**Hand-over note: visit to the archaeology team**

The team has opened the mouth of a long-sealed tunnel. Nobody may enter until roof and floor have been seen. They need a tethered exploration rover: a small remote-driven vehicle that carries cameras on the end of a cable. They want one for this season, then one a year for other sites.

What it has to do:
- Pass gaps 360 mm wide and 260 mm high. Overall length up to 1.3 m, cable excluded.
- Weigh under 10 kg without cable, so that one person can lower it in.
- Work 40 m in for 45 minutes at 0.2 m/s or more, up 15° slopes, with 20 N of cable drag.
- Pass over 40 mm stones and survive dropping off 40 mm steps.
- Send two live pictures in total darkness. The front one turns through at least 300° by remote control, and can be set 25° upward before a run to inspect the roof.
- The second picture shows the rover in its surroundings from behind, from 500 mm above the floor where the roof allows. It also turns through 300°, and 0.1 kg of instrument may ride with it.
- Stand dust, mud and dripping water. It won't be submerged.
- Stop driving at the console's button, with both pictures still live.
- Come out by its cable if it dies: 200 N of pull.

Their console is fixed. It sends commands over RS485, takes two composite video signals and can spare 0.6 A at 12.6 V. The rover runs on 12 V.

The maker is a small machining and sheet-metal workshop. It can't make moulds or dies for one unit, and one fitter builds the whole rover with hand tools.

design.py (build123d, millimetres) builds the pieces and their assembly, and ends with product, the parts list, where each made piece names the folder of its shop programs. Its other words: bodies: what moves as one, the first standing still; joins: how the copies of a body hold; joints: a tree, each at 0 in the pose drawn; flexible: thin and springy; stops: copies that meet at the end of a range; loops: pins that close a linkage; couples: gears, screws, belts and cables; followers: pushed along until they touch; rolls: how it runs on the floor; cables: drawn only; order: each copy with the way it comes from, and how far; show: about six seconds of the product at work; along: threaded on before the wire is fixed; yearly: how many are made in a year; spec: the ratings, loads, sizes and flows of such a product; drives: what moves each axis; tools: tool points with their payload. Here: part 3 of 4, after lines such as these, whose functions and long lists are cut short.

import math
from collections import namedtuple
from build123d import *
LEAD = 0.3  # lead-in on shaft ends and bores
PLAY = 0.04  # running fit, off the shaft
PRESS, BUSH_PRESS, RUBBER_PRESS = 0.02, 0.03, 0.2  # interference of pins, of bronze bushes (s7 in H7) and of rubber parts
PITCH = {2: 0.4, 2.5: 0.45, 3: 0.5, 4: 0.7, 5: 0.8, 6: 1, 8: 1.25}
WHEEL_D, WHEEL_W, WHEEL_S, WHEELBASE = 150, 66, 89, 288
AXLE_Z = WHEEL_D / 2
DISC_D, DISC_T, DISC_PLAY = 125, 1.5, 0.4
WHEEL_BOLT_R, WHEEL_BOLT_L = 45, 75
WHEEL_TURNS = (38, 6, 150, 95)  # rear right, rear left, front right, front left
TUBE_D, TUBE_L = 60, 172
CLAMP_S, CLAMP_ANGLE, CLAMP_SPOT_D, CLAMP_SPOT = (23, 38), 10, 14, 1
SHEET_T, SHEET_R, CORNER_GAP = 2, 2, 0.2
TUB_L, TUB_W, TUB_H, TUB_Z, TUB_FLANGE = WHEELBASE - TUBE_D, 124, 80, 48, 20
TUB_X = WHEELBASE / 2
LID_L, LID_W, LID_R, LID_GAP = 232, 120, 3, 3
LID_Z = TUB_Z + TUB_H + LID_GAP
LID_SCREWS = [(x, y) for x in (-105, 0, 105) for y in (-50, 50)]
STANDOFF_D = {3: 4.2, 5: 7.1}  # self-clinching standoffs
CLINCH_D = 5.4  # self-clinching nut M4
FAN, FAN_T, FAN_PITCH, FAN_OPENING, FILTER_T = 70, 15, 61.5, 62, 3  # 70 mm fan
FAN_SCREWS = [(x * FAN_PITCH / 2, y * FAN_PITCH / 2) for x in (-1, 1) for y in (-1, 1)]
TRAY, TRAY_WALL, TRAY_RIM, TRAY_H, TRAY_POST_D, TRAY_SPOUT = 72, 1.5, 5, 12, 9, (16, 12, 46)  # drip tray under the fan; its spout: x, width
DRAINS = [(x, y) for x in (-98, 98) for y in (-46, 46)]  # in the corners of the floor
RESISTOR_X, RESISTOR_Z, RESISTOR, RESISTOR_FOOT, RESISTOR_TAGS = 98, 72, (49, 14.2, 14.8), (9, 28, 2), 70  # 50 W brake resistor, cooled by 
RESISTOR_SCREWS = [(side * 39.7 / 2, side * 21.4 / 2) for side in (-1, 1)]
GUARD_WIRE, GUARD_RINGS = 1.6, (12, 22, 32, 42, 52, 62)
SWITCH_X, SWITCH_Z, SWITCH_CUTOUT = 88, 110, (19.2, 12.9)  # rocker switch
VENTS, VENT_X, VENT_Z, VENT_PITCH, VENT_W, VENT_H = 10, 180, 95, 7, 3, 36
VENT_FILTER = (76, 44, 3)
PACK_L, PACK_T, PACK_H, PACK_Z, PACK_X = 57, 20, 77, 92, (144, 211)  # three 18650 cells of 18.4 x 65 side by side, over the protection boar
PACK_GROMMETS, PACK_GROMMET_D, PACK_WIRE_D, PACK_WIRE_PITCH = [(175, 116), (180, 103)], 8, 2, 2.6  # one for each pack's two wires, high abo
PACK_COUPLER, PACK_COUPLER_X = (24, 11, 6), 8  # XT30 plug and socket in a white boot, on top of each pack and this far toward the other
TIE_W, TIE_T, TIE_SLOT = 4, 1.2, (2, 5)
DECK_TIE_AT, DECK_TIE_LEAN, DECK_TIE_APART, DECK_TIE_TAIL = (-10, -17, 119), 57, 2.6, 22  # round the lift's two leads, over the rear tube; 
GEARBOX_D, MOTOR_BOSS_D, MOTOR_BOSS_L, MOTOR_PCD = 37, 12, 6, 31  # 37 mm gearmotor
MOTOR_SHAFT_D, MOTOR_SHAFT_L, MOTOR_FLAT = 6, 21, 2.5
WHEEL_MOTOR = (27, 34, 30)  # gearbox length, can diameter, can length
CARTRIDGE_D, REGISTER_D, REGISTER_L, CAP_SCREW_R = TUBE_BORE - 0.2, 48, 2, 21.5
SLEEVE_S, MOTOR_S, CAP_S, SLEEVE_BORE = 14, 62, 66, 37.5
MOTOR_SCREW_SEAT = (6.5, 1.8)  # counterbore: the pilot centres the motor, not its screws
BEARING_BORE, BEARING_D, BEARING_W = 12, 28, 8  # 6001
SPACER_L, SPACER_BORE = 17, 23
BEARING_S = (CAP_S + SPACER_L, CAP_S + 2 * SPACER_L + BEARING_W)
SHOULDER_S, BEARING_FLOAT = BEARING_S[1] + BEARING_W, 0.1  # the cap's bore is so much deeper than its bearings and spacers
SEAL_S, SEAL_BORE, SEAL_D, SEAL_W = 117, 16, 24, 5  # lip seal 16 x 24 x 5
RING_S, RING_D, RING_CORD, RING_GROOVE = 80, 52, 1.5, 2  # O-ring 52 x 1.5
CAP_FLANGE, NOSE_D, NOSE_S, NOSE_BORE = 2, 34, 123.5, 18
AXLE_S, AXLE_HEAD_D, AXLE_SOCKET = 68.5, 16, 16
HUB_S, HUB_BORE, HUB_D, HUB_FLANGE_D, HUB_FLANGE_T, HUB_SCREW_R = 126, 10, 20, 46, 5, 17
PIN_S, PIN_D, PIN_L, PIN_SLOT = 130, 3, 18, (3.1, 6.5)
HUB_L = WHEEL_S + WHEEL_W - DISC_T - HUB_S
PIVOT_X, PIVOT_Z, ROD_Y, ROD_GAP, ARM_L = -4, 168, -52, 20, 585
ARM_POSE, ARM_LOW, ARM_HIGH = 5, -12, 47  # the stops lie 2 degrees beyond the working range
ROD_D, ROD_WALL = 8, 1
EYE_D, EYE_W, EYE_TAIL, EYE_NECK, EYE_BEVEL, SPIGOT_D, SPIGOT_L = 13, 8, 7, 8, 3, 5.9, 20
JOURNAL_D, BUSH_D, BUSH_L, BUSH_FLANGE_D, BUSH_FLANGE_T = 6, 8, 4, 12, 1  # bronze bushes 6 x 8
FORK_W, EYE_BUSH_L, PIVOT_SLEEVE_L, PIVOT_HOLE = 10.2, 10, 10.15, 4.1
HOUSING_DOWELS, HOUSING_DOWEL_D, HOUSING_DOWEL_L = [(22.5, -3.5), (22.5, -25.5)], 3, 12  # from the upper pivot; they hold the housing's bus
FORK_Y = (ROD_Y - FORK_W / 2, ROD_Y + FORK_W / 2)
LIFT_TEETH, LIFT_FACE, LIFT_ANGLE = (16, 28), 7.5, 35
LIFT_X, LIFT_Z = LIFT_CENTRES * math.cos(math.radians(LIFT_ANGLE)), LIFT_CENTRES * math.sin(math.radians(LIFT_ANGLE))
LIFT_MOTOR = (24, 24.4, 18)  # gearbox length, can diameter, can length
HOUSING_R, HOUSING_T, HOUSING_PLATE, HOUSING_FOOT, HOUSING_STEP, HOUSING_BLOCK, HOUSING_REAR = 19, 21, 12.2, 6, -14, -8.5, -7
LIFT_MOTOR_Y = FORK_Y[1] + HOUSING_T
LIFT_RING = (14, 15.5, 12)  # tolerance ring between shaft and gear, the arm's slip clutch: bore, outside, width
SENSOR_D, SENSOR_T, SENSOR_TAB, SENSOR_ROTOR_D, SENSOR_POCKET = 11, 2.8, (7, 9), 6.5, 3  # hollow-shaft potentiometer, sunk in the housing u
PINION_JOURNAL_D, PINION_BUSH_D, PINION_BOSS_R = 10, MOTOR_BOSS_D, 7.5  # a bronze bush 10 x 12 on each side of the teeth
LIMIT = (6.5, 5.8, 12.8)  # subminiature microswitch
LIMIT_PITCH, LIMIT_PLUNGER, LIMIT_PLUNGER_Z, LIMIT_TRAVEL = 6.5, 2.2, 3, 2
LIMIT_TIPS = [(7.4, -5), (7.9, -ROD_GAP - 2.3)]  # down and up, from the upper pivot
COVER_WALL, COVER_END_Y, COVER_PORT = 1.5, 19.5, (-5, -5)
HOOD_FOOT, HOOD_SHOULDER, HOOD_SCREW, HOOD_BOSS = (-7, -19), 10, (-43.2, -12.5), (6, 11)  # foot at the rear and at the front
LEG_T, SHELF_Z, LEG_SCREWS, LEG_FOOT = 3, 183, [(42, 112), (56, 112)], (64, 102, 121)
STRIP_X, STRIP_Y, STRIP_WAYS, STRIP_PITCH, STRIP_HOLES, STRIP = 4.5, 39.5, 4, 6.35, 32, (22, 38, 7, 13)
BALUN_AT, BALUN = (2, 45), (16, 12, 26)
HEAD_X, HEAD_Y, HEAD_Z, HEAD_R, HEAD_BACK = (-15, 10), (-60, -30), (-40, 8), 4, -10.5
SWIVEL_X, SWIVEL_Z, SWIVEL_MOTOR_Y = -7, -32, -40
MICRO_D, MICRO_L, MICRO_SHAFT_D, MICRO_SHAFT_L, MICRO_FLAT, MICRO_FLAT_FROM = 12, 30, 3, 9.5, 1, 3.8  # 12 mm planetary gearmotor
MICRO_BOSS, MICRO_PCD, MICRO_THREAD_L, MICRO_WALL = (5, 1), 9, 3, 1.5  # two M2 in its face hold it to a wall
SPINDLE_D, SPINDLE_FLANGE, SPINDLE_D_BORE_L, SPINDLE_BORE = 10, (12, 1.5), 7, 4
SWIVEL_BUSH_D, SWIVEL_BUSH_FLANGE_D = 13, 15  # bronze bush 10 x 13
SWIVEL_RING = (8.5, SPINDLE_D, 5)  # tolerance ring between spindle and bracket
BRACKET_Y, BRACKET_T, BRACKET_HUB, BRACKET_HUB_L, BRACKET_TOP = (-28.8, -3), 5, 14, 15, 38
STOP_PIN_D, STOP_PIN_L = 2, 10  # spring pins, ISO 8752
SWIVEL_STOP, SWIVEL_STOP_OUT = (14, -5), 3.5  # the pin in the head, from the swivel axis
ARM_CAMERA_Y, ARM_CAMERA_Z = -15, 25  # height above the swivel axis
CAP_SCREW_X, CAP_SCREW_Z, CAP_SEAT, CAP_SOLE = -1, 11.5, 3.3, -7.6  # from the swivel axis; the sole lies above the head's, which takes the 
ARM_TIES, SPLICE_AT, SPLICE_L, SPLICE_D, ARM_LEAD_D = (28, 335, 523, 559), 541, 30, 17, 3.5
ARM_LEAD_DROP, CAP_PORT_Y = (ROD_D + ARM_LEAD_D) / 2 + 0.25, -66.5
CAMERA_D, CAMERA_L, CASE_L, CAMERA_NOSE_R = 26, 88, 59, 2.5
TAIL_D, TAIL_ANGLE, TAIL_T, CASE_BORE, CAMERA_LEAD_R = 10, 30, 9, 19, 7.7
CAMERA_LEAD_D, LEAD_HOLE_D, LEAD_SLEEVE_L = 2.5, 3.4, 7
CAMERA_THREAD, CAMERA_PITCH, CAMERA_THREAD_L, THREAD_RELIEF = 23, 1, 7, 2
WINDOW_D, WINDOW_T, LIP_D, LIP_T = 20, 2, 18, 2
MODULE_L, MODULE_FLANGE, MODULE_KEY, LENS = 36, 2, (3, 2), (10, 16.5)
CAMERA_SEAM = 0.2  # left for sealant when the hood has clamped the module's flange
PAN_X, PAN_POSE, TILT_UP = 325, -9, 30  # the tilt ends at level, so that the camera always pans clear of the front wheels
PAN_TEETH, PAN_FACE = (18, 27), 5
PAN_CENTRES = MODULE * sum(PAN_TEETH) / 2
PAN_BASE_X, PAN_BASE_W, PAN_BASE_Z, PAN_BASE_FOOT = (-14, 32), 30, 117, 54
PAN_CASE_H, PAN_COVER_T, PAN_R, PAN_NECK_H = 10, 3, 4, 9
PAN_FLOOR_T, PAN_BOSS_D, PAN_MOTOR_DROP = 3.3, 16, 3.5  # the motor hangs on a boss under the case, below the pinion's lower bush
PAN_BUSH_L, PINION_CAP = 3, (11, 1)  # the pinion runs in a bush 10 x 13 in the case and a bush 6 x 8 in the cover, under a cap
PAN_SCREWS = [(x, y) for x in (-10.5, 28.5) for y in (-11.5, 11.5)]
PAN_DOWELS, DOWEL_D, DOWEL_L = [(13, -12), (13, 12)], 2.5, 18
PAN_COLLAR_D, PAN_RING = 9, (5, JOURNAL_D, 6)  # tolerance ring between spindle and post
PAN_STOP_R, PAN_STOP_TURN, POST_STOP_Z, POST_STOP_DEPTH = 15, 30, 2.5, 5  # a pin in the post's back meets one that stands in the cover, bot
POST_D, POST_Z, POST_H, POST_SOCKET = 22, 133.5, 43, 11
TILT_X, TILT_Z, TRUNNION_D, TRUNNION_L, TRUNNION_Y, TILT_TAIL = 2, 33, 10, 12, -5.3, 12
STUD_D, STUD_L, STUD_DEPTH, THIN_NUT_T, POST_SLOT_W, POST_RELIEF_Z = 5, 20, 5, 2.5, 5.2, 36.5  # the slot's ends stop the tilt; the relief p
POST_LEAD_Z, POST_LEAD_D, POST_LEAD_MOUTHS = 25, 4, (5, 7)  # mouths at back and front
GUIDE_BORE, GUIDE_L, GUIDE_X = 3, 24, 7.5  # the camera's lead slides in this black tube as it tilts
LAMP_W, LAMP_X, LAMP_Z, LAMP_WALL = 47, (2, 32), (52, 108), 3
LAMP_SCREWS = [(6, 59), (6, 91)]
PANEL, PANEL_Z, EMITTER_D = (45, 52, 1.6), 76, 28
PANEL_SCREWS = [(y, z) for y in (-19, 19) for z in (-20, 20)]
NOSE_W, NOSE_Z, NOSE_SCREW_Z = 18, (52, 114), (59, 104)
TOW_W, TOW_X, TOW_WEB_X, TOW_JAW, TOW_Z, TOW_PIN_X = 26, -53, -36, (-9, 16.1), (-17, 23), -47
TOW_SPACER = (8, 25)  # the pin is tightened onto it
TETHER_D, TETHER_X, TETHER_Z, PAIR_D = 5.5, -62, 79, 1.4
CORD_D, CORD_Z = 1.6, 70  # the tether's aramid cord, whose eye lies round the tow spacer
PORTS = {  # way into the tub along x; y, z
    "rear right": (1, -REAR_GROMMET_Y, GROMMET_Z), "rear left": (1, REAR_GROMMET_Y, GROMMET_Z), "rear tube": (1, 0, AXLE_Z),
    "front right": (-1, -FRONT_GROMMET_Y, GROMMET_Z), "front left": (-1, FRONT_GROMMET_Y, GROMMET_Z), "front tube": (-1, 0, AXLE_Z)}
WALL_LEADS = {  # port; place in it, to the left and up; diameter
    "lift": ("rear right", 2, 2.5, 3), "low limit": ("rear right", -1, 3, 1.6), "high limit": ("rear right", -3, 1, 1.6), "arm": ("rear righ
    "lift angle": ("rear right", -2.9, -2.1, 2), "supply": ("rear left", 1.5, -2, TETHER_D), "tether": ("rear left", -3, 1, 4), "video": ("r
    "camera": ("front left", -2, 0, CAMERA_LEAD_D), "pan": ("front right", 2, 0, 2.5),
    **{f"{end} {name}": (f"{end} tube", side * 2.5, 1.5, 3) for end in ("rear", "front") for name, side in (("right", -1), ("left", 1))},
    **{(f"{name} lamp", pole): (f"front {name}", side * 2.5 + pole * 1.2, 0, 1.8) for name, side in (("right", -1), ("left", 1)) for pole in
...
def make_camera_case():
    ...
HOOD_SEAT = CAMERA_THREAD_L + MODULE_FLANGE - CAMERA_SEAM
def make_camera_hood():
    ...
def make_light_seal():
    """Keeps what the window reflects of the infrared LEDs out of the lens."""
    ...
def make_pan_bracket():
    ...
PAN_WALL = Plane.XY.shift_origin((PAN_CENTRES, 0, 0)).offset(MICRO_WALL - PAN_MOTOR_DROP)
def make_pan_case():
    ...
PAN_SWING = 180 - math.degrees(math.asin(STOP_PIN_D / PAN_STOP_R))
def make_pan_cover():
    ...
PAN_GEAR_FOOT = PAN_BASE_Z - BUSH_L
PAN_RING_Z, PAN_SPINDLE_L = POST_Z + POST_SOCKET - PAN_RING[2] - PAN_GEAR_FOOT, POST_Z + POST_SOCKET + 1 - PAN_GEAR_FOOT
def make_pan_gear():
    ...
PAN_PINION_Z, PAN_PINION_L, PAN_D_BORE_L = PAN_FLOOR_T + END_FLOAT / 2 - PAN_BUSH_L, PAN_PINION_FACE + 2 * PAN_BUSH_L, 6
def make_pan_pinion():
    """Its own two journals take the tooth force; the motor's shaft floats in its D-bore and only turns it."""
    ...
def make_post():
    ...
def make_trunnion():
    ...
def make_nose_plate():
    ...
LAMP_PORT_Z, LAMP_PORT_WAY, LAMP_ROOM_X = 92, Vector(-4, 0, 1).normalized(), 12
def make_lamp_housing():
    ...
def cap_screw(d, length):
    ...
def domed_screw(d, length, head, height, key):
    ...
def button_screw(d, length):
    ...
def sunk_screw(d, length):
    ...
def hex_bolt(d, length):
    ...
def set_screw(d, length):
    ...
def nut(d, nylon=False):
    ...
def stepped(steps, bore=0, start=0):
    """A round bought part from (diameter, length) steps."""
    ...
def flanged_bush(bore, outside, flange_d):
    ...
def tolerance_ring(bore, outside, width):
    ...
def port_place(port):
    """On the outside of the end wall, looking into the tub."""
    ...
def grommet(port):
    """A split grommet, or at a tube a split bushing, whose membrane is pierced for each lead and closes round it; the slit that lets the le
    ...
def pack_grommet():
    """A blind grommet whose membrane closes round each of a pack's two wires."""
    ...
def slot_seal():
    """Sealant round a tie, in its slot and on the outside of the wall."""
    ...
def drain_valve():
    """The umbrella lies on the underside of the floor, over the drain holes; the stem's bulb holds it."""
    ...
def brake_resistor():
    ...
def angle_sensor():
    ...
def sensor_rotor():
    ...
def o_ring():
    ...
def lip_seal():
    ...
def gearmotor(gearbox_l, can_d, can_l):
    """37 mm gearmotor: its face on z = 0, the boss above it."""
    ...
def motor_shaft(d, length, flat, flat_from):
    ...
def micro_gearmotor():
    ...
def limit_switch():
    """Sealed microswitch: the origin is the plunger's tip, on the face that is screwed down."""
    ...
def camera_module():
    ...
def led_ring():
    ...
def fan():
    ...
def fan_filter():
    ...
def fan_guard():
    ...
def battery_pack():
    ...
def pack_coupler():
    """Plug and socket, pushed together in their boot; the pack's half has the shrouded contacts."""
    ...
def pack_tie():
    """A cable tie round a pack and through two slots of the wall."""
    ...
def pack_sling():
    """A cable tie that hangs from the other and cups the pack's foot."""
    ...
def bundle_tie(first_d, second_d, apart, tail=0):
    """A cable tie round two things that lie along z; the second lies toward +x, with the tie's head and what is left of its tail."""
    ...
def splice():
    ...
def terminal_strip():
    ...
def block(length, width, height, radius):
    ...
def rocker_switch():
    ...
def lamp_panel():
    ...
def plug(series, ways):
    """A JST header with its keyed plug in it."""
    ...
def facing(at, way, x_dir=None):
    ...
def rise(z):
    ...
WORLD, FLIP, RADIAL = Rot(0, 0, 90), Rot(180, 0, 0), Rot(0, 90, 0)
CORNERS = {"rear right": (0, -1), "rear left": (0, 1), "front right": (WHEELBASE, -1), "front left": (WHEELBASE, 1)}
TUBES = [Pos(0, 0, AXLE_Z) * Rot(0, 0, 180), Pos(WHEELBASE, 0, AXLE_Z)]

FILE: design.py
DRIVES = [facing((x, 0, AXLE_Z), Y * side, (CLAMP_WAY.X if x else -CLAMP_WAY.X, 0, CLAMP_WAY.Z)) for x, side in CORNERS.values()]
WHEELS = [facing((x, 0, AXLE_Z), Y * side, X.rotate(Axis.Y, -turn)) for (x, side), turn in zip(CORNERS.values(), WHEEL_TURNS)]
TUB, BOARD, LID = Pos(TUB_X, 0, TUB_Z), Pos(TUB_X, 0, TUB_Z + BOARD_RISE), Pos(TUB_X, 0, LID_Z)
PACKS = [Pos(x, -TUB_W / 2, PACK_Z) for x in PACK_X]
COUPLERS = [pack * Pos(way * PACK_COUPLER_X, -PACK_T / 2, PACK_H / 2) for pack, way in zip(PACKS, (1, -1))]
BRAKE = facing((RESISTOR_X, TUB_W / 2 - SHEET_T, RESISTOR_Z), -Y, X)
DECK_TIE = facing(DECK_TIE_AT, -Y, (-X).rotate(Axis.Y, -DECK_TIE_LEAN))
ROOT = Pos(PIVOT_X, 0, PIVOT_Z)
UPPER, LOWER = (ROOT * Pos(0, ROD_Y, -drop) * Rot(0, ARM_POSE - 90, 0) for drop in (0, ROD_GAP))
HEAD = Pos(*(UPPER * rise(ARM_L)).position - Y * ROD_Y)
SWIVEL = HEAD * Pos(SWIVEL_X, 0, SWIVEL_Z)
LIFT_MOTOR_AT = ROOT * Pos(LIFT_X, 0, LIFT_Z)
LIFT_PINION_TURN = 180 - LIFT_ANGLE + 180 / LIFT_TEETH[0] - (ARM_POSE + LIFT_ANGLE) * LIFT_TEETH[1] / LIFT_TEETH[0]
PAN_BASE, POST = Pos(PAN_X, 0, 0), Pos(PAN_X, 0, POST_Z) * Rot(0, 0, PAN_POSE)
PAN_MOTOR = PAN_BASE * Pos(PAN_CENTRES, 0, PAN_BASE_Z - PAN_MOTOR_DROP)
PAN_PINION = PAN_MOTOR * Rot(0, 0, 180 + 180 / PAN_TEETH[0] - (PAN_POSE + 90) * PAN_TEETH[1] / PAN_TEETH[0])
TILT = POST * Pos(TILT_X, 0, TILT_Z)
CAMERAS = [TILT * facing(X * TILT_TAIL, X, -Z), SWIVEL * facing((BRACKET_BACK + BRACKET_T, ARM_CAMERA_Y, ARM_CAMERA_Z), X, -Z)]
LAMPS = [PAN_BASE * Pos(0, side * (PAN_BASE_W + LAMP_W) / 2, 0) for side in (-1, 1)]
PANELS = [lamp * facing((LAMP_X[1], 0, PANEL_Z), X, Y) for lamp in LAMPS]
PIVOTS = [ROOT * rise(-ROD_GAP), HEAD, HEAD * rise(-ROD_GAP)]
LIMITS = [ROOT * Pos(x, FORK_Y[0], z) for x, z in LIMIT_TIPS]


def leftward(y, turn=0):
    """Lays a piece's axis across the rover, pointing left from y."""
    return facing(Y * y, Y, X.rotate(Axis.Y, turn))


def rightward(y, turn=0):
    return facing(Y * y, -Y, X.rotate(Axis.Y, turn))


def plugs(series, ways):
    shape = plug(series, ways)
    return [BOARD * Pos(x, y, BOARD_T) * Rot(0, 0, turn) * shape for *kind, x, y, turn in PLUGS.values() if kind == [series, ways]]


if __name__ == "__main__":
    tube, sleeve, cap, bearing_spacer, axle, hub = make_axle_tube(), make_motor_sleeve(), make_bearing_cap(), make_bearing_spacer(), make_stub_axle(), make_hub()
    wheel, outer_disc, inner_disc, wheel_spacer = make_wheel(), make_outer_disc(), make_inner_disc(), make_wheel_spacer()
    rod, eye, pivot_sleeve, case, hood, lamp_housing = make_rod(), make_head_eye(), make_pivot_sleeve(), make_camera_case(), make_camera_hood(), make_lamp_housing()

    wheel_motor, shaft = gearmotor(*WHEEL_MOTOR), motor_shaft(MOTOR_SHAFT_D, MOTOR_SHAFT_L, MOTOR_FLAT, MOTOR_BOSS_L + 0.2)
    micro_motor, micro_shaft = micro_gearmotor(), motor_shaft(MICRO_SHAFT_D, MICRO_SHAFT_L, MICRO_FLAT, MICRO_FLAT_FROM)
    inner_ring = turned(half_section([(17.1, BEARING_W)], [(BEARING_BORE, BEARING_W)]))
    outer_ring = turned(half_section([(BEARING_D, BEARING_W)], [(17.2, BEARING_W)]))
    small_bush, pinion_bush = flanged_bush(JOURNAL_D, BUSH_D, BUSH_FLANGE_D), stepped([(PINION_BUSH_D + BUSH_PRESS, BUSH_L)], PINION_JOURNAL_D)
    inner_spacer, seal_sleeve, light_seal, stop_pin = make_inner_spacer(), make_seal_sleeve(), make_light_seal(), turned(half_section([(STOP_PIN_D + PRESS, STOP_PIN_L)], leads={(STOP_PIN_D + PRESS, z): (0.15, LEAD) for z in (0, STOP_PIN_L)}))
    rod_tie = bundle_tie(ARM_LEAD_D + 0.5, ROD_D, ARM_LEAD_DROP)

    assembly = Compound(children=[
        TUB * make_tub(),  # Tub-1
        *[at * tube for at in TUBES],  # Axle tube
        ROOT * make_upright(),  # Upright-1
        *[TUB * Pos(x, y, TUB_H - SHEET_T) * stepped([(STANDOFF_D[5], SHEET_T + LID_GAP)], 5) for x, y in LID_SCREWS],  # Lid standoff
        *[TUB * Pos(x, y) * stepped([(STANDOFF_D[3], BOARD_RISE)], 3) for x, y in BOARD_SCREWS],  # Board standoff
        *[Pos(x, 0, z) * rightward(TUB_W / 2 - SHEET_T) * stepped([(CLINCH_D, 0.9), (7.9, 2)], 4, -0.9) for x, z in LEG_SCREWS],  # Leg nut
        port_place("rear tube") * grommet("rear tube"),  # Tube bushing-1
        port_place("front tube") * grommet("front tube"),  # Front tube bushing-1
        *[TUB * Pos(x, y) * drain_valve() for x, y in DRAINS],  # Drain valve
        BRAKE * brake_resistor(),  # Brake resistor-1
        *[BRAKE * Pos(u, v, RESISTOR_FOOT[2]) * cap_screw(3, 10) for u, v in RESISTOR_SCREWS],  # Resistor screw
        *[BRAKE * Pos(u, v, -SHEET_T) * FLIP * nut(3, True) for u, v in RESISTOR_SCREWS],  # Resistor nut
        port_place("rear right") * grommet("rear right"),  # Grommet-1
        port_place("rear left") * grommet("rear left"),  # Tether grommet-1
        port_place("front right") * grommet("front right"),  # Lamp grommet-1
        port_place("front left") * grommet("front left"),  # Camera grommet-1
        *[Pos(x, 0, z) * leftward(-TUB_W / 2) * pack_grommet() for x, z in PACK_GROMMETS],  # Pack grommet
        Pos(VENT_X, 0, VENT_Z) * rightward(TUB_W / 2 - SHEET_T) * block(*VENT_FILTER, 3),  # Vent filter-1
        Pos(SWITCH_X, 0, SWITCH_Z) * leftward(TUB_W / 2) * rocker_switch(),  # Main switch-1
        BOARD * make_controller_board(),  # Controller board-1
        *[BOARD * Pos(x, y, BOARD_T) * button_screw(3, 8) for x, y in BOARD_SCREWS],  # Board screw
        *plugs("XH", 2),  # Two-way plug
        *plugs("XH", 3),  # Three-way plug
        *plugs("XH", 4),  # Tether plug
        *plugs("XH", 5),  # Switch plug
        *plugs("XH", 6),  # Pan plug
        *plugs("XH", 8),  # Arm plug
        *plugs("VH", 2),  # Pack plug
        *[at * battery_pack() for at in PACKS],  # Battery pack
        *[at * Rot(0, turn, 0) * pack_tie() for at, turn in zip(PACKS, (0, 180))],  # Pack tie
        *[at * pack_sling() for at in PACKS],  # Pack sling
        *[Pos(x, 0, z) * leftward(-TUB_W / 2) * slot_seal() for x, z in TIE_SLOTS],  # Slot seal
        *[at * pack_coupler() for at in COUPLERS],  # Pack coupler
        TUB * rise(TUB_H) * make_gasket(),  # Gasket-1
        LID * make_lid(),  # Lid-1
        *[LID * Pos(x, y, SHEET_T) * stepped([(18, 1.2)], 5.3) for x, y in LID_SCREWS],  # Lid washer
        *[LID * Pos(x, y, SHEET_T + 1.2) * button_screw(5, 10) for x, y in LID_SCREWS],  # Lid screw
        LID * rise(-FAN_T) * fan(),  # Fan-1
        LID * rise(-FAN_T - FILTER_T) * fan_filter(),  # Fan filter-1
        LID * rise(-FAN_T - FILTER_T - TRAY_H) * make_drip_tray(),  # Drip tray-1
        LID * rise(SHEET_T) * fan_guard(),  # Fan guard-1
        *[LID * Pos(x, y, SHEET_T + GUARD_WIRE) * button_screw(4, 40) for x, y in FAN_SCREWS],  # Fan screw
        *[LID * Pos(x, y, -FAN_T - FILTER_T - TRAY_H) * FLIP * nut(4, True) for x, y in FAN_SCREWS],  # Fan nut

        *[at * rise(SLEEVE_S) * sleeve for at in DRIVES],  # Motor sleeve
        *[at * rise(MOTOR_S) * wheel_motor for at in DRIVES],  # Wheel motor
        *[at * rise(MOTOR_S) * shaft for at in WHEELS],  # Wheel motor shaft
        *[at * Pos(p) * button_screw(3, 6) for at in DRIVES for p in thirds(MOTOR_PCD / 2, CAP_S - MOTOR_SCREW_SEAT[1])],  # Motor screw
        *[at * rise(AXLE_S) * axle for at in WHEELS],  # Stub axle
        *[at * rise(s - SPACER_L) * bearing_spacer for at in DRIVES for s in BEARING_S],  # Bearing spacer
        *[at * rise(s) * inner_ring for at in WHEELS for s in BEARING_S],  # Bearing inner ring
        *[at * rise(s) * outer_ring for at in DRIVES for s in BEARING_S],  # Bearing outer ring
        *[at * rise(BEARING_S[0] + BEARING_W) * inner_spacer for at in WHEELS],  # Inner spacer
        *[at * rise(SHOULDER_S) * seal_sleeve for at in WHEELS],  # Seal sleeve
        *[at * rise(CAP_S) * cap for at in DRIVES],  # Bearing cap
        *[at * rise(SEAL_S) * lip_seal() for at in DRIVES],  # Lip seal
        *[at * rise(RING_S) * o_ring() for at in DRIVES],  # Cap O-ring
        *[at * Pos(p) * cap_screw(3, 30) for at in DRIVES for p in thirds(CAP_SCREW_R, TUBE_L / 2 + CAP_FLANGE, 60)],  # Cap screw
        *[at * Pos(TUBE_D / 2 - CLAMP_SPOT, 0, s) * RADIAL * cap_screw(8, 10) for at in DRIVES for s in CLAMP_S],  # Cartridge screw
        *[at * Pos(-PIN_L / 2, 0, PIN_S) * RADIAL * turned(half_section([(PIN_D, PIN_L)])) for at in WHEELS],  # Drive pin
        *[at * rise(HUB_S) * hub for at in WHEELS],  # Hub
        *[at * rise(WHEEL_S) * wheel for at in WHEELS],  # Wheel
        *[at * Pos(p) * sunk_screw(4, 10) for at in WHEELS for p in thirds(HUB_SCREW_R, HUB_S + HUB_L - 0.2, 90)],  # Hub screw
        *[at * rise(HUB_S + HUB_L) * outer_disc for at in WHEELS],  # Outer disc
        *[at * rise(WHEEL_S) * inner_disc for at in WHEELS],  # Inner disc
        *[at * Pos(p + Z * (WHEEL_S + DISC_T)) * wheel_spacer for at in WHEELS for p in WHEEL_BOLTS],  # Wheel spacer
        *[at * Pos(p + Z * (WHEEL_S + WHEEL_W)) * domed_screw(6, WHEEL_BOLT_L, 14, 3.3, 4) for at in WHEELS for p in WHEEL_BOLTS],  # Wheel bolt
        *[at * Pos(p + Z * WHEEL_S) * FLIP * nut(6, True) for at in WHEELS for p in WHEEL_BOLTS],  # Wheel nut
        *[at * rise(WHEEL_S + WHEEL_W) * nut(8) for at in WHEELS],  # Axle nut

        ROOT * rightward(FORK_Y[0]) * small_bush,  # Flanged bush-1
        ROOT * leftward(LIFT_BUSH_Y) * small_bush,  # Flanged bush-2
        LIFT_MOTOR_AT * rightward(FORK_Y[1]) * pinion_bush,  # Pinion bush-1
        LIFT_MOTOR_AT * leftward(PLATE_Y) * pinion_bush,  # Pinion bush-2
        *[at * limit_switch() for at in LIMITS],  # Limit switch
        *[at * Pos(0, 4, 0) * RADIAL * stepped([(1.6, LIMIT_PLUNGER + 1)]) for at in LIMITS],  # Limit plunger
        *[ROOT * Pos(x, 0, z) * leftward(FORK_Y[0] + LIMIT[1]) * cap_screw(2, 8) for x, z in LIMIT_SCREWS],  # Limit screw
        *[ROOT * Pos(x, 0, z) * leftward(FORK_Y[1] - HOUSING_DOWEL_L / 2) * turned(half_section([(HOUSING_DOWEL_D, HOUSING_DOWEL_L)])) for x, z in HOUSING_DOWELS],  # Housing dowel
        ROOT * make_lift_housing(),  # Lift housing-1
        ROOT * angle_sensor(),  # Angle sensor-1
        ROOT * leftward(SENSOR_Y, ARM_POSE) * sensor_rotor(),  # Angle sensor rotor-1
        *[ROOT * Pos(x, 0, z) * leftward(FORK_Y[1] + HOUSING_FOOT) * cap_screw(4, 16) for x, z in HOUSING_SCREWS],  # Housing screw
        LIFT_MOTOR_AT * rightward(LIFT_MOTOR_Y, -LIFT_ANGLE) * gearmotor(*LIFT_MOTOR),  # Lift motor-1
        LIFT_MOTOR_AT * rightward(LIFT_MOTOR_Y, LIFT_PINION_TURN) * shaft,  # Lift motor shaft-1
        *[ROOT * Pos(x, 0, z) * rightward(PLATE_Y) * button_screw(3, 16) for x, z in LIFT_MOTOR_SCREWS],  # Lift motor screw
        LIFT_MOTOR_AT * leftward(PINION_Y, LIFT_PINION_TURN) * make_lift_pinion(),  # Lift pinion-1
        ROOT * leftward(LIFT_SHAFT_Y, ARM_POSE) * make_lift_shaft(),  # Lift shaft-1
        ROOT * leftward(LIFT_GEAR_Y) * tolerance_ring(*LIFT_RING),  # Lift clutch ring-1
        ROOT * leftward(LIFT_GEAR_Y, ARM_POSE) * make_lift_gear(),  # Lift gear-1
        ROOT * rightward(LIFT_SHAFT_Y) * stepped([(12, 1)], 3.2),  # Shaft washer-1
        ROOT * rightward(LIFT_SHAFT_Y - 1) * hex_bolt(3, 6),  # Shaft screw-1
        LIFT_MOTOR_AT * leftward(LIFT_MOTOR_Y) * make_motor_cover(),  # Motor cover-1
        ROOT * make_gear_hood(),  # Gear hood-1
        ROOT * facing((HOUSING_FRONT + HOOD_BOSS[1], *HOOD_SCREW), X) * button_screw(3, 16),  # Hood screw-1
        *[at * rise(EYE_NECK) * rod for at in (UPPER, LOWER)],  # Rod
        UPPER * rise(-EYE_TAIL) * make_drive_eye(),  # Drive eye-1
        LOWER * rise(-EYE_TAIL) * make_root_eye(),  # Root eye-1
        *[at * rise(ARM_L + EYE_TAIL) * Rot(0, 180, 0) * eye for at in (UPPER, LOWER)],  # Head eye
        *[at * leftward(ROD_Y - EYE_BUSH_L / 2) * stepped([(BUSH_D + BUSH_PRESS, EYE_BUSH_L)], JOURNAL_D) for at in PIVOTS],  # Eye bush
        *[at * leftward(FORK_Y[0]) * pivot_sleeve for at in PIVOTS],  # Pivot sleeve
        *[at * rightward(y) * hex_bolt(4, 20) for at, y in zip(PIVOTS, (UPRIGHT_Y, HEAD_Y[0], HEAD_Y[0]))],  # Pivot bolt
        *[LOWER * Pos(-ARM_LEAD_DROP, 0, along) * rod_tie for along in ARM_TIES],  # Rod tie
        LOWER * rise(SPLICE_AT) * Rot(0, 0, 180) * splice(),  # Splice-1
        DECK_TIE * bundle_tie(3, 2, DECK_TIE_APART, DECK_TIE_TAIL),  # Deck tie-1
        Pos(0, TUB_W / 2, 0) * make_gantry_leg(),  # Gantry leg-1
        *[Pos(x, 0, z) * leftward(TUB_W / 2 + LEG_T) * button_screw(4, 8) for x, z in LEG_SCREWS],  # Leg screw
        Pos(STRIP_X, STRIP_Y, SHELF_Z) * terminal_strip(),  # Terminal strip-1
        *[Pos(STRIP_X, STRIP_Y + side * STRIP_HOLES / 2, SHELF_Z + STRIP[2]) * cap_screw(3, 10) for side in (-1, 1)],  # Strip screw
        Pos(*BALUN_AT, SHELF_Z - LEG_T) * FLIP * block(*BALUN, 2),  # Video balun-1

        HEAD * make_head(),  # Head-1
        HEAD * Pos(SWIVEL_STOP_AT) * rightward(SWIVEL_STOP_OUT) * stop_pin,  # Stop pin-1
        SWIVEL * rightward(HEAD_Y[1]) * flanged_bush(SPINDLE_D, SWIVEL_BUSH_D, SWIVEL_BUSH_FLANGE_D),  # Swivel bush-1
        SWIVEL * leftward(SWIVEL_MOTOR_Y) * micro_motor,  # Camera motor-1
        SWIVEL * leftward(SWIVEL_MOTOR_Y) * micro_shaft,  # Camera motor shaft-1
        *[HEAD * facing(p, Y) * cap_screw(2, 4) for p in micro_screws(SWIVEL_WALL)],  # Swivel motor screw
        SWIVEL * leftward(SPINDLE_Y) * make_swivel_spindle(),  # Swivel spindle-1
        SWIVEL * leftward(SWIVEL_RING_Y) * tolerance_ring(*SWIVEL_RING),  # Swivel clutch ring-1
        SWIVEL * make_camera_bracket(),  # Camera bracket-1
        SWIVEL * Pos(0, HEAD_Y[0], 0) * make_swivel_cap(),  # Swivel cap-1
        SWIVEL * Pos(CAP_SCREW_X, 0, CAP_SCREW_Z) * rightward(HEAD_Y[0] - CAP_SEAT) * cap_screw(2.5, 6),  # Swivel cap screw-1
        CAMERAS[1] * rise(-BRACKET_T) * FLIP * button_screw(5, 12),  # Camera screw-1
        *[at * case for at in CAMERAS],  # Camera case
        *[at * Pos(CAMERA_LEAD_R, 0, TAIL_T - LEAD_SLEEVE_L) * stepped([(LEAD_HOLE_D + RUBBER_PRESS, LEAD_SLEEVE_L)], CAMERA_LEAD_D) for at in CAMERAS],  # Lead sleeve
        *[at * rise(CASE_L + CAMERA_SEAM) * hood for at in CAMERAS],  # Camera hood
        *[at * rise(CASE_END) * camera_module() for at in CAMERAS],  # Camera module
        *[at * rise(CASE_END + 11) * led_ring() for at in CAMERAS],  # LED ring
        *[at * rise(CASE_END + LENS[1]) * light_seal for at in CAMERAS],  # Light seal
        *[at * rise(CAMERA_L - LIP_T - WINDOW_T) * turned(half_section([(WINDOW_D - 0.2, WINDOW_T)])) for at in CAMERAS],  # Window

        PAN_BASE * make_pan_bracket(),  # Pan bracket-1
        PAN_BASE * rise(PAN_BASE_Z) * FLIP * small_bush,  # Flanged bush-3
        PAN_BASE * rise(PAN_BASE_Z + PAN_CASE_H) * small_bush,  # Flanged bush-4
        PAN_MOTOR * micro_motor,  # Camera motor-2
        PAN_PINION * micro_shaft,  # Camera motor shaft-2
        *[PAN_BASE * Pos(p + Z * PAN_BASE_Z) * cap_screw(2, 4) for p in micro_screws(PAN_WALL)],  # Pan motor screw
        PAN_MOTOR * rise(PAN_MOTOR_DROP + PAN_FLOOR_T - PAN_BUSH_L) * stepped([(SWIVEL_BUSH_D + BUSH_PRESS, PAN_BUSH_L)], SPINDLE_D),  # Pan case bush-1
        PAN_MOTOR * rise(PAN_MOTOR_DROP + PAN_CASE_H) * stepped([(BUSH_D + BUSH_PRESS, PAN_BUSH_L)], JOURNAL_D),  # Pan cover bush-1
        PAN_MOTOR * rise(PAN_MOTOR_DROP + PAN_CASE_H + PAN_COVER_T) * stepped([PINION_CAP]),  # Pinion cap-1
        PAN_PINION * rise(PAN_MOTOR_DROP + PAN_PINION_Z) * make_pan_pinion(),  # Pan pinion-1
        PAN_BASE * rise(PAN_GEAR_FOOT) * Rot(0, 0, PAN_POSE + 90) * make_pan_gear(),  # Pan gear-1
        PAN_BASE * rise(PAN_GEAR_FOOT + PAN_RING_Z) * tolerance_ring(*PAN_RING),  # Pan clutch ring-1
        PAN_BASE * rise(PAN_BASE_Z) * make_pan_case(),  # Pan case-1
        PAN_BASE * rise(PAN_BASE_Z + PAN_CASE_H) * make_pan_cover(),  # Pan cover-1
        PAN_BASE * Pos(polar(PAN_STOP_R, PAN_STOP_TURN, PAN_BASE_Z + PAN_CASE_H)) * stop_pin,  # Stop pin-2
        *[PAN_BASE * Pos(x, y, PAN_BASE_Z - 4) * turned(half_section([(DOWEL_D, DOWEL_L)])) for x, y in PAN_DOWELS],  # Pan dowel
        *[PAN_BASE * Pos(x, y, PAN_BASE_Z + PAN_CASE_H + PAN_COVER_T) * cap_screw(2.5, 20) for x, y in PAN_SCREWS],  # Pan screw
        POST * make_post(),  # Post-1
        POST * Rot(0, 0, PAN_STOP_TURN) * facing((POST_STOP_DEPTH - POST_D / 2, 0, POST_STOP_Z), -X) * stop_pin,  # Stop pin-3
        POST * facing((GUIDE_X, 0, POST_LEAD_Z), -X) * stepped([(POST_LEAD_D + RUBBER_PRESS, GUIDE_L)], GUIDE_BORE),  # Lead guide-1
        TILT * leftward(TRUNNION_Y) * make_trunnion(),  # Trunnion-1
        TILT * facing(X * (TRUNNION_D / 2 - STUD_DEPTH + STUD_L), X) * set_screw(STUD_D, STUD_L),  # Camera stud-1
        TILT * facing(X * (TILT_TAIL - THIN_NUT_T), X, Y) * nut(STUD_D),  # Camera nut-1
        TILT * facing(X * ((PLAY - TRUNNION_D) / 2 - 8), -X) * hex_bolt(6, 8),  # Tilt clamp bolt-1
        PAN_BASE * facing(X * PAN_BASE_X[1], X, Y) * make_nose_plate(),  # Nose plate-1
        *[PAN_BASE * facing((PAN_BASE_X[1] + SHEET_T, 0, z), X) * button_screw(3, 8) for z in NOSE_SCREW_Z],  # Nose screw
        *[at * lamp_housing for at in LAMPS],  # Lamp housing
        *[at * facing((x, side * LAMP_W / 2, z), Y * side) * cap_screw(4, 55) for at, side in zip(LAMPS, (-1, 1)) for x, z in LAMP_SCREWS],  # Lamp screw
        *[at * lamp_panel() for at in PANELS],  # Lamp panel
        *[at * rise(PANEL[2]) * stepped([(EMITTER_D, 1.5)]) for at in PANELS],  # Lamp emitter
        *[at * Pos(u, v, PANEL[2]) * domed_screw(2.9, 9.5, 5.5, 2.4, 2) for at in PANELS for u, v in PANEL_SCREWS],  # Panel screw

        rise(AXLE_Z) * make_tow_bracket(),  # Tow bracket-1
        Pos(TOW_PIN_X, 0, AXLE_Z + TOW_JAW[0]) * stepped([TOW_SPACER], 5.3),  # Tow spacer-1
        Pos(TOW_PIN_X, 0, AXLE_Z + TOW_Z[1]) * cap_screw(5, 40),  # Tow pin-1
        *[Pos(TOW_PIN_X, 0, TETHER_Z + up) * Rot(0, 0, 180) * bundle_tie(TOW_SPACER[0], 16, TOW_PIN_X - TETHER_X) for up in (0, TIE_W + 2)],  # Tether tie
    ])
    assembly.location = WORLD


# ---------------------------------------------------------------- The product

RED, BLACK, WHITE = "#8c2a1e paint", "#17181b plastic", "#f2f0ea plastic"
ALUMINIUM, SHEET_ALUMINIUM, STEEL, STAINLESS = "aluminium 6061-T6", "aluminium 5052-H32", "mild steel S235", "stainless steel 303"
ALLOY_STEEL, STRONG_STAINLESS = "alloy steel 42CrMo4", "stainless steel 420"
MOTOR_THREADS = [{"male": False, "d": 3, "pitch": PITCH[3], "from": list(p), "to": list(p - Z * 6)} for p in thirds(MOTOR_PCD / 2, 0)]
MICRO_THREADS = [{"male": False, "d": 2, "pitch": PITCH[2], "from": list(p), "to": list(p - Z * MICRO_THREAD_L)} for p in micro_screws(Plane.XY)]
WHEEL_GEARMOTOR = "DC gear motor 37 mm, 12 V 13 W, 131:1, 38 rpm, 1.17 Nm, centre shaft"
LIFT_GEARMOTOR = "spur DC gear motor 37 mm, 12 V 4 W, 1500:1, 3 rpm, 2.5 Nm rated, 10 Nm stall, centre shaft"
CAMERA_GEARMOTOR = "planetary DC gear motor 12 mm, 12 V 1.5 W, 1024:1, 11 rpm, 0.25 Nm, with Hall encoder"
CAMERA_UNIT = "camera module 19 mm with infrared LED ring, 12 V 1.5 W, composite video"
LAMP_UNIT = "LED panel 45 x 52 on aluminium, 12 V 2 W"
POTENTIOMETER = "sealed hollow-shaft potentiometer 11 x 2.8 with lead, 10 kohm, 330 degrees, for a 4 mm flatted shaft"
MICROSWITCH = "sealed subminiature microswitch with leads, 30 V 0.1 A, operating point 0.2 to 0.4 into its travel"


def made(name, material, finish, **more):
    return {name: {"folder": name.lower().replace(" ", "_"), "material": material, "finish": finish, **more}}

def bought(name, what, finish=None, **more):
    return {name: {"bought": what, **({"finish": finish} if finish else {}), **more}}


def copies(name, count, first=1):
    return [f"{name}-{k}" for k in range(first, first + count)]


def share(name, each, k):
    """The copies that belong to the k-th of several like units, counted from 1."""
    return copies(name, each, (k - 1) * each + 1)


def world(point):
    return [round(v, 4) for v in (WORLD * Pos(Vector(point))).position]


def spot(place, x=0, y=0, z=0):
    return (place * Pos(x, y, z)).position


def heading(place, way=Z):
    return (place * Pos(way)).position - place.position


def put(names, way=None, travel=30, **more):
    return {"put": [names] if isinstance(names, str) else names, **({"from": world(way), "travel": travel} if way is not None else {}), **more}


def cartridge_steps(k):
    drive, axle_at = DRIVES[k - 1], WHEELS[k - 1]
    out, side = heading(drive), heading(axle_at, X)
    rings = [[f"Bearing inner ring-{n}", f"Bearing outer ring-{n}"] for n in (2 * k - 1, 2 * k)]
    return [{"group": f"cap {k}", "steps": [put(f"Bearing cap-{k}"), put(f"Lip seal-{k}", -out, 60), put(f"Cap O-ring-{k}", -out, 20)]},
            {"group": f"cartridge {k}", "steps": [
                put(f"Motor sleeve-{k}"), put([f"Wheel motor-{k}", f"Wheel motor shaft-{k}"], -out, 75), put(share("Motor screw", 3, k), out, 15),
                put(f"Stub axle-{k}", out), put(f"Bearing spacer-{2 * k - 1}", out, 100), put(rings[0], out, 90), put(f"Inner spacer-{k}", out, 80),
                put(f"Bearing spacer-{2 * k}", out, 80), put(rings[1], out, 70), put(f"Seal sleeve-{k}", out, 50), put(f"@cap {k}", out, 100),
                put(share("Cap screw", 3, k), out, 80), put(f"Drive pin-{k}", side)]},
            put(f"@cartridge {k}", out, 90), put(share("Cartridge screw", 2, k), heading(drive, X), 20)]


def wheel_steps(k):
    out = heading(WHEELS[k - 1])
    return [{"group": f"wheel {k}", "steps": [
                put(f"Wheel-{k}"), put(f"Hub-{k}", -out, 70), put(share("Hub screw", 3, k), out, 20), put(f"Outer disc-{k}", out, 10), put(share("Wheel bolt", 2, k), out, 80),
                put(share("Wheel spacer", 2, k), -out, 80), put(f"Inner disc-{k}", -out, 20), put(share("Wheel nut", 2, k), -out, 20)]},
            put(f"@wheel {k}", out, 90), put(f"Axle nut-{k}", out, 15)]


def camera_steps(k):
    ahead = heading(CAMERAS[k - 1])
    return [{"group": f"hood {k}", "steps": [put(f"Camera hood-{k}"), put(f"Window-{k}", -ahead)]},
            {"group": f"camera {k}", "steps": [put(f"Camera case-{k}"), put(f"Lead sleeve-{k}", -ahead, 10), put(camera_parts(k)[2:4], ahead, 45),
                                               put(f"Light seal-{k}", ahead, 5), put(f"@hood {k}", ahead)]}]


def camera_parts(k):
    return [f"{name}-{k}" for name in ("Camera case", "Camera hood", "Camera module", "LED ring", "Light seal", "Window", "Lead sleeve")]


def hinge(name, on, moves, at, axis, **more):
    return {"name": name, "type": "hinge", "on": on, "moves": moves, "at": world(at), "axis": world(axis), **more}


FOUR = range(1, 5)
ALONG_ROD, PAN_RANGE = heading(UPPER), [-PAN_SWING - PAN_POSE, PAN_SWING - PAN_POSE]
PLUG_COPIES = [copy for name, count in (("Two-way plug", 8), ("Three-way plug", 6), ("Tether plug", 1), ("Switch plug", 1), ("Pan plug", 1), ("Arm plug", 1), ("Pack plug", 3)) for copy in copies(name, count)]


def plug_top(name):
    series, _, x, y, _ = PLUGS[name]
    return (BOARD * Pos(x, y, BOARD_T + PLUG_H[series])).position


def into_plug(name, way, radius=9):
    """The last bend of a lead that comes along way and turns down into its plug."""
    top, way = plug_top(name), Vector(way).normalized()
    return [(top + (Z - way) * radius, way), (top, -Z)]


def through_wall(lead):
    port, left, up, _ = WALL_LEADS[lead]
    way, y, z = PORTS[port]
    return [((TUB_X + way * ((SHEET_T - TUB_L) / 2 + step), y + left, z + up), X * way) for step in (-4, 4)]


def on(body, place, at, way):
    return (spot(place, *at), heading(place, Vector(way)), body)


def cable(d, finish, *points):
    return {"d": d, "finish": finish, "through": [[body[0] if body else "frame", world(at), world(Vector(way).normalized())] for at, way, *body in points]}


def lead(name, finish, *points):
    """A lead that passes an end wall."""
    return cable(WALL_LEADS[name][-1], finish, *points)


def wheel_lead(corner, drive):
    """Its loop lets the plug be drawn into the tub while the cartridge is still outside the tube."""
    wall, plug_at, r = through_wall(corner), plug_top(corner), WHEEL_LOOP_R
    (x, y, z), way = wall[-1]
    up, down = x + way.X * r, x + way.X * 3 * r
    return lead(corner, DARK, on("frame", drive, (-14.5, 0, 3), -X), *wall, ((up, y, z + r), Z), ((up, y, WHEEL_LOOP_TOP - r), Z),
                (((up + down) / 2, y, WHEEL_LOOP_TOP), way), ((down, y, WHEEL_LOOP_TOP - r), -Z), (plug_at, -Z))


def fan_lead():
    """Its coil lets the lid be lifted clear while the fan is plugged in."""
    coil = [(Vector(FAN_COIL_AT) + polar(FAN_COIL_R, 90 - 90 * k, -k * FAN_COIL_PITCH / 4), polar(math.tau * FAN_COIL_R, -90 * k, -FAN_COIL_PITCH)) for k in range(FAN_COIL_QUARTERS)]
    return cable(3, DARK, ((TUB_X + FAN / 2, FAN_LEAD_Y, LID_Z - 10), X), *coil, *into_plug("fan", X + Y))


def pack_leads(k, name, pole):
    """One wire from a pack to its coupler, and one from there to the board; the second stays in the tub, and is dead while the pack is off."""
    (x, z), way, y, end = PACK_GROMMETS[k], 1 - 2 * k, pole * PACK_WIRE_PITCH / 2, PACK_COUPLER[0] / 2
    socket, plug_end = spot(COUPLERS[k], -way * end, y, PACK_COUPLER[2] / 2), spot(COUPLERS[k], way * end, y, PACK_COUPLER[2] / 2)
    pin = plug_top(name) + X * pole * PLUG_PITCH["VH"] / 2
    return [cable(PACK_WIRE_D, PALE, (spot(COUPLERS[k], -way * (end + 16), y, 0), (way, 0, 0.6)), (socket, X * way)),
            cable(PACK_WIRE_D, PALE, (plug_end, X * way), ((x, plug_end.Y, plug_end.Z - 9), -Z), *[((x, plug_end.Y, z + y + 8), -Z)] * k, *[((x, step - TUB_W / 2, z + y), Y) for step in (-2, 4)],
                  ((x - 4, 15 + y - TUB_W / 2, z - 7 + y), (-0.7, 0.6, -1)), (pin + Vector(3, -5, 8), (-0.6, 1, -0.7)), (pin, -Z))]


def brake_lead(pole):
    tag, pin = spot(BRAKE, pole * RESISTOR_TAGS / 2, 0, RESISTOR[2] / 2), plug_top("brake") - X * pole * PLUG_PITCH["XH"] / 2
    back = [(tag + Vector(-9, -4, 8), (0, -0.4, 1)), (tag + Vector(2, -8, 18), X), (tag + Vector(RESISTOR_TAGS, -10, 18), X)] * (pole < 0)
    return cable(1.8, PALE, (tag, X * pole), *back, (pin + Vector(-5, 7, 9 - 2 * pole), (1, -1.4, 0)), (pin, -Z))


def lamp_lead(side, name, pole):
    y = side * (PAN_BASE_W + LAMP_W) / 2 + pole
    return lead((name, pole), PALE, ((PAN_X + LAMP_X[1], y, LAMP_PORT_Z - 0.5), LAMP_PORT_WAY), ((PAN_X + LAMP_X[1] - 50, y, LAMP_PORT_Z + 12), LAMP_PORT_WAY),
                *through_wall((name, pole)), (plug_top(name) + X * pole * PLUG_PITCH["XH"], -Z))


def tether(across_by, up_by):
    """One of the tether's three cables, from the ground to the tie at the tow pin."""
    return [(Vector(at) + Z.cross(Vector(way)).normalized() * across_by + Vector(way).cross(Z.cross(Vector(way))).normalized() * up_by, way) for at, way in TETHER_WAY]


def along_rod(along, sag=0):
    return on("lower rod", LOWER, (-ARM_LEAD_DROP - sag, 0, along), -Z)


DARK, PALE, GREY = "black rubber", "#ece8e6 plastic", "#b9b6b0 plastic"
TERMINAL_Z = SHELF_Z + STRIP[2] + 2.5
TETHER_WAY = [((-425, 235, 7), (0.4, -1, 0)), ((-372, 128, 7), (0.6, -1, 0)), ((-312, 22, 12), (1, -1.1, 0.1)), ((-258, -16, 18), (1, -0.3, 0.15)), ((-205, -22, 27), (1, 0.05, 0.2)),
              ((-135, -9, 41), (1, 0.15, 0.25)), ((-80, 0, 59), (1, 0.05, 0.5)), ((TETHER_X, 0, TETHER_Z), (0.2, 0.05, 1))]

# Rails
#   Pack, 10.7 V, 5.2 Ah: two protected packs, each through its own Schottky diode, so that neither can feed the other, then a 10 A fuse. Each is charged by its own socket, on a 3S charger.
#   The tether's dark cable brings 12.6 V over its 50 m, through a 0.55 A limiter and a third diode: it shares the load and can't reach the packs.
#   Switched, 10.7 V, 1.3 A at most: through a 2 A resettable fuse and the main switch to the converter, the controller module and the tether's stop loop.
#   Regulated, 12 V, 0.7 A: from a 10 W converter that takes 9 to 18 V, to cameras, lamps and fan.
#   Motor, 10.7 V, 8.9 A with every drive at its limit: through the relay, whose coil is fed through the tether's stop loop and the console's stop button, and returned by the controller.
#     The loop also fills the rail's capacitors through 220 ohms, a second before the relay closes. The controller reads loop and rail, and holds every driver off if the loop is open or the contact has stuck.
#     A brake chopper, fed by this rail alone and so at work with the rover switched off, puts 5 ohms across it from 14.4 V down to 13.7: up to 2.9 A.
#     Hauled by its tether the rover gives back 1.8 A and 26 W at most, since its wheels skid beyond that. The suppressor diode only takes spikes.
#   Logic, 5 V, 0.1 A: from the controller module's regulator to the RS485 transceiver, encoders, potentiometer and limit switches.
# Loads
#   Each motor has a DRV8871, whose current limit is the drive's peak torque and saves its gearbox at a stall.
#   Wheel motors: 1.08 A rated, 2.03 A at the limit, by the leads through the tube bushings.
#   Lift motor: 0.33 A rated, 0.4 A at the limit; through the rear right grommet, with the potentiometer and the two limit switches.
#     The controller holds the arm's angle by the potentiometer, makes good any slip, keeps the arm camera off the ground, and ends the travel at -10 and 45 degrees.
#     Each switch trips in the last 5 degrees before; if it and the angle disagree, the lift is held off.
#   Swivel motor (0.125 A rated, 0.2 A at the limit), its encoder and the arm camera: by the 8-core lead under the lower rod and the splice.
#   Pan motor, the same, and its encoder: by the lead through the front right grommet. Front camera and lamps (one MOSFET): through the front grommets.
#   The arm's angle is known at power-up. Pan and swivel are zeroed on their stop pins, the swivel with the arm at -3 degrees, where its camera swings between 12 and 198 above the floor, within the rover's own height.
#   Both video signals cross the board to the balun, and leave by one white cable for a second balun at the console; the other brings RS485 and the stop loop to the terminal strip.
# Each plug passes its 14 hole endwise, on its lead; the split grommet or bushing is then laid round the leads and pushed in. The plugs are packed with silicone grease.
# Plugs are keyed by what they carry: the main switch has the only five-way plug, wired at its two ends; fan and lamps have the front camera's three-way plug, with 12 V on pin 1 and the return on pin 3;
#   the tether's supply has the packs' plug and pin-out. None of these mates with the two-way sockets of motors, limit switches and brake resistor.
# Each line below is a sheathed cable with all the cores of its plug, but for the single wires of packs, lamps and brake resistor; of the tether only half a metre is drawn
CABLES = [
    *[wheel_lead(corner, drive) for corner, drive in zip(CORNERS, DRIVES)],
    *[wire for k, name in enumerate(("rear pack", "front pack")) for pole in (-1, 1) for wire in pack_leads(k, name, pole)],
    *[brake_lead(pole) for pole in (-1, 1)],
    cable(3, DARK, ((SWITCH_X, TUB_W / 2 - 17, SWITCH_Z), -Y), ((SWITCH_X + 6, 32, SWITCH_Z - 10), (0.5, -0.2, -1)), (plug_top("switch") + Vector(-9, 0, 13), (1, 0, -0.6)), (plug_top("switch"), -Z)),
    fan_lead(),
    lead("lift", DARK, on("frame", LIFT_MOTOR_AT, (COVER_PORT[0], COVER_END_Y - 3.5, COVER_PORT[1]), Y), on("frame", LIFT_MOTOR_AT, (COVER_PORT[0], COVER_END_Y + 1, COVER_PORT[1]), Y),
         ((11, 31, 161), (0.3, 0, -1)), ((16, 15, 124), (0, -1, -0.8)), ((2, -1, 118), (-1, -0.6, 0)), on("frame", DECK_TIE, (0, 0, 0), Z), ((3, -29, 119), X), *through_wall("lift"), ((52, -25, 110), (1, 0.2, -1)), (plug_top("lift"), -Z)),
    lead("lift angle", GREY, (spot(ROOT, 0, SENSOR_Y + SENSOR_T / 2, -SENSOR_TAB[1]), -Z), (spot(ROOT, 0, SENSOR_Y + SENSOR_T / 2, HOUSING_STEP - 2), -Z), ((-4, -12, 130), (0, 1, -0.6)),
         ((-3, 12, 117), (0, 1, -0.4)), ((-11, 21, 113.5), (-1, 0, -0.1)), ((-19, 12, 113), -Y), on("frame", DECK_TIE, (DECK_TIE_APART, 0, 0), Z), ((2, -33, 117), (1, -0.2, -0.1)),
         *through_wall("lift angle"), (plug_top("lift angle"), -Z)),
    lead("low limit", DARK, (spot(LIMITS[0], LIMIT_PLUNGER + 3, 4.8, LIMIT_PLUNGER_Z - LIMIT[2]), (0, 0.5, -1)), ((11, -48.2, 147), (0.2, 0, -1)), ((12.4, -48.2, 131), -Z), *through_wall("low limit"), (plug_top("low limit"), -Z)),
    lead("high limit", DARK, (spot(LIMITS[1], LIMIT_PLUNGER + 3, 3, LIMIT_PLUNGER_Z - LIMIT[2]), -Z), ((9, -53, 127), (0, 0.2, -1)), *through_wall("high limit"), (plug_top("high limit"), -Z)),
    lead("arm", DARK, along_rod(SPLICE_AT - SPLICE_L / 2), along_rod(ARM_TIES[2]), along_rod(430, 4), along_rod(ARM_TIES[1]), along_rod(180, 2), along_rod(ARM_TIES[0]),
         on("lower rod", LOWER, (-ARM_LEAD_DROP - 9, 5, ARM_TIES[0] - 10.5), (-1, 0.55, 0)), ((-21, -33, 114), (0.25, 1, -0.6)), ((2, -24, 112), (1, -0.3, 0.1)), *through_wall("arm"), (plug_top("arm"), -Z)),
    cable(2, DARK, on("lower rod", LOWER, (-ARM_LEAD_DROP, -1, SPLICE_AT + SPLICE_L / 2), Z), on("lower rod", LOWER, (-ARM_LEAD_DROP, -1, ARM_TIES[3]), Z),
          on("head", SWIVEL, (13, CAP_PORT_Y, 0), -X), on("head", SWIVEL, (MICRO_D / 2, CAP_PORT_Y, 0), -X)),
    cable(CAMERA_LEAD_D, PALE, on("lower rod", LOWER, (-ARM_LEAD_DROP, 1, SPLICE_AT + SPLICE_L / 2), Z), on("lower rod", LOWER, (-ARM_LEAD_DROP, 1, ARM_TIES[3]), Z),
          on("head", SWIVEL, (21, -43, 8), Z), on("head", SWIVEL, (29, -41, 16), X), on("head", SWIVEL, (37, -38, 8), -Z),  # slack for the swivel's travel between its stops
          on("head", SWIVEL, (24, -25, -5), (-1, 1, -0.3)), on("head", SWIVEL, (0, -12, -9), (-1, 0.1, 0)), on("arm camera", CAMERAS[1], (CAMERA_LEAD_R + 10, 0, -16), -X),
          on("arm camera", CAMERAS[1], (CAMERA_LEAD_R, 0, -BRACKET_T), Z), on("arm camera", CAMERAS[1], (CAMERA_LEAD_R, 0, CASE_END - MODULE_L), Z)),
    lead("camera", GREY, on("front camera", CAMERAS[0], (CAMERA_LEAD_R, 0, CASE_END - MODULE_L), -Z), on("front camera", CAMERAS[0], (CAMERA_LEAD_R, 0, 2), -Z),
         *[on("post", POST, (x, 0, POST_LEAD_Z), -X) for x in (GUIDE_X + 1, GUIDE_X - GUIDE_L - 1)], ((276, 16, 132), (-0.35, 0.2, -1)),
         ((285, -2, 110), -Y), ((277, -10, 110), -X), ((269, -2, 111), Y), ((269, 13, 114), Y),  # slack for the pan's half turn each way, and for the tilt
         *through_wall("camera"), (plug_top("camera"), -Z)),
    lead("pan", GREY, (spot(PAN_MOTOR, z=-MICRO_L), -Z), ((PAN_X + 13, -6, 74), (-1, -1.1, -0.2)), ((PAN_X + 2, -13, 77), (-1, 0, 0.7)), ((PAN_X - 5, -13, 89), (-0.55, 0, 1)),
         ((PAN_X - 14, -13, 99.5), (-1, 0, 0.8)), ((WHEELBASE, -18, 112), (-1, -0.2, 0.2)), *through_wall("pan"), (plug_top("pan"), -Z)),
    *[lamp_lead(side, name, pole) for side, name in ((-1, "right lamp"), (1, "left lamp")) for pole in (-1, 1)],
    cable(TETHER_D, PALE, *tether(-2.8, 2.4), ((-46, 20, 120), (0.4, 0.7, 1)), ((-26, 56, 166), (0.1, 0.4, 1)), ((-21, 48, 191), (0.3, -1, 0.15)), ((STRIP_X - 5.5, STRIP_Y - 1.5 * STRIP_PITCH, TERMINAL_Z + 2), (1, -0.3, -0.1))),
    cable(TETHER_D, PALE, *tether(2.8, 2.4), ((-46, 27, 119), (0.4, 0.7, 1)), ((-24, 66, 166), (0.25, 0.4, 1)), ((2, 66, 191), (1, -0.15, 0.1)), ((33, 53, 178), (0.1, -0.5, -1)),
          ((BALUN_AT[0] + BALUN[0] / 2, BALUN_AT[1], 166), -X)),
    # A spare pair of each white cable is looped out beside the gantry leg.
    cable(PAIR_D, "#3a4f9a plastic", ((-23, 67, 170), (-1, 0.3, 0.5)), ((-37, 73, 166), -Z), ((-28, 60, 156), (0.8, -1, 0))),
    cable(PAIR_D, "#5fae86 plastic", ((-25.5, 57, 173), (-0.6, -1, 0)), ((-33, 46, 163), -Z), ((-29, 48, 152), (0.6, 1, -0.5))),
    lead("supply", DARK, *tether(0, -2.4), ((-40, 20, 116), (0.7, 0.7, 0.7)), ((-5, 36, 122), (1, 0, -0.2)), *through_wall("supply"), (plug_top("supply"), -Z)),
    # The aramid cord is taped to the three cables all along the tether and takes its pull to the tow pin; the ties only guide the cables, which lie slack beyond them.
    cable(CORD_D, DARK, *tether(3.6, -1.3)[:-1], *[(Vector(TOW_PIN_X, 0, CORD_Z) + polar((TOW_SPACER[0] + CORD_D) / 2, turn), polar(1, turn - 90)) for turn in (90, 0, -90)],
          ((TETHER_X - 6, -4, CORD_Z - 8), (-1, 0.3, -0.6)), (tether(0, -6)[-2][0], (-1, 0, -0.5))),
    lead("tether", DARK, ((STRIP_X + 5.5, STRIP_Y - 1.5 * STRIP_PITCH, TERMINAL_Z + 1.5), X), ((30, 28, 176), -Z), ((8, 26, 134), (-0.2, 0, -1)), *through_wall("tether"), (plug_top("tether"), -Z)),
    lead("video", DARK, ((*BALUN_AT, SHELF_Z - LEG_T - BALUN[2]), -Z), *through_wall("video"), (plug_top("video"), -Z)),
    cable(2.4 * TETHER_D, DARK, *tether(0, 0.8)[3:5]),
]

product = {
    "name": "Tethered tunnel exploration rover",
    "yearly": 1,
    "pieces": {
        **made("Tub", SHEET_ALUMINIUM, RED), **made("Axle tube", ALUMINIUM, RED), **made("Upright", ALUMINIUM, RED), **made("Lid", SHEET_ALUMINIUM, RED),
        **made("Gasket", "foam", "black foam"), **made("Gantry leg", SHEET_ALUMINIUM, RED), **made("Tow bracket", ALUMINIUM, RED), **made("Controller board", "FR4", "green plastic"),
        **made("Motor sleeve", ALUMINIUM, "aluminium"), **made("Bearing cap", ALUMINIUM, RED), **made("Bearing spacer", ALUMINIUM, "aluminium"),
        **made("Inner spacer", STRONG_STAINLESS, "stainless steel"), **made("Seal sleeve", STRONG_STAINLESS, "stainless steel"),
        **made("Stub axle", STRONG_STAINLESS, "blackened steel"), **made("Hub", "aluminium 7075-T6", "aluminium"), **made("Wheel", "PA6", "#e9e0d0 plastic"),
        **made("Outer disc", STEEL, "#655c57 paint"), **made("Inner disc", STEEL, "#655c57 paint"), **made("Wheel spacer", ALUMINIUM, "aluminium"),
        **made("Lift housing", ALUMINIUM, "black paint"), **made("Lift shaft", ALLOY_STEEL, "blackened steel"), **made("Lift gear", ALLOY_STEEL, "blackened steel"),
        **made("Lift pinion", "case-hardening steel 16MnCr5", "blackened steel"), **made("Motor cover", "PA12", BLACK), **made("Gear hood", "PA12", BLACK),
        **made("Rod", ALLOY_STEEL, RED),
        **made("Drive eye", ALLOY_STEEL, RED), **made("Root eye", ALLOY_STEEL, RED), **made("Head eye", ALLOY_STEEL, RED), **made("Pivot sleeve", STAINLESS, "stainless steel"), **made("Head", ALUMINIUM, RED),
        **made("Swivel spindle", STAINLESS, "stainless steel"), **made("Camera bracket", ALUMINIUM, RED), **made("Swivel cap", "PA12", BLACK),
        **made("Camera case", ALUMINIUM, "#f4f2ec paint", threads=[{"male": True, "d": CAMERA_THREAD, "pitch": CAMERA_PITCH, "from": [0, 0, CASE_END], "to": [0, 0, CASE_L + THREAD_RELIEF]}]),
        **made("Camera hood", ALUMINIUM, "#f4f2ec paint", inside="black paint", threads=[{"male": False, "d": CAMERA_THREAD, "pitch": CAMERA_PITCH, "from": [0, 0, 0], "to": [0, 0, HOOD_SEAT - THREAD_RELIEF]}]),
        **made("Light seal", "foam", "black foam"), **made("Pan bracket", ALUMINIUM, RED), **made("Pan case", ALUMINIUM, "#8a8560 paint"), **made("Pan cover", STEEL, "black paint"),
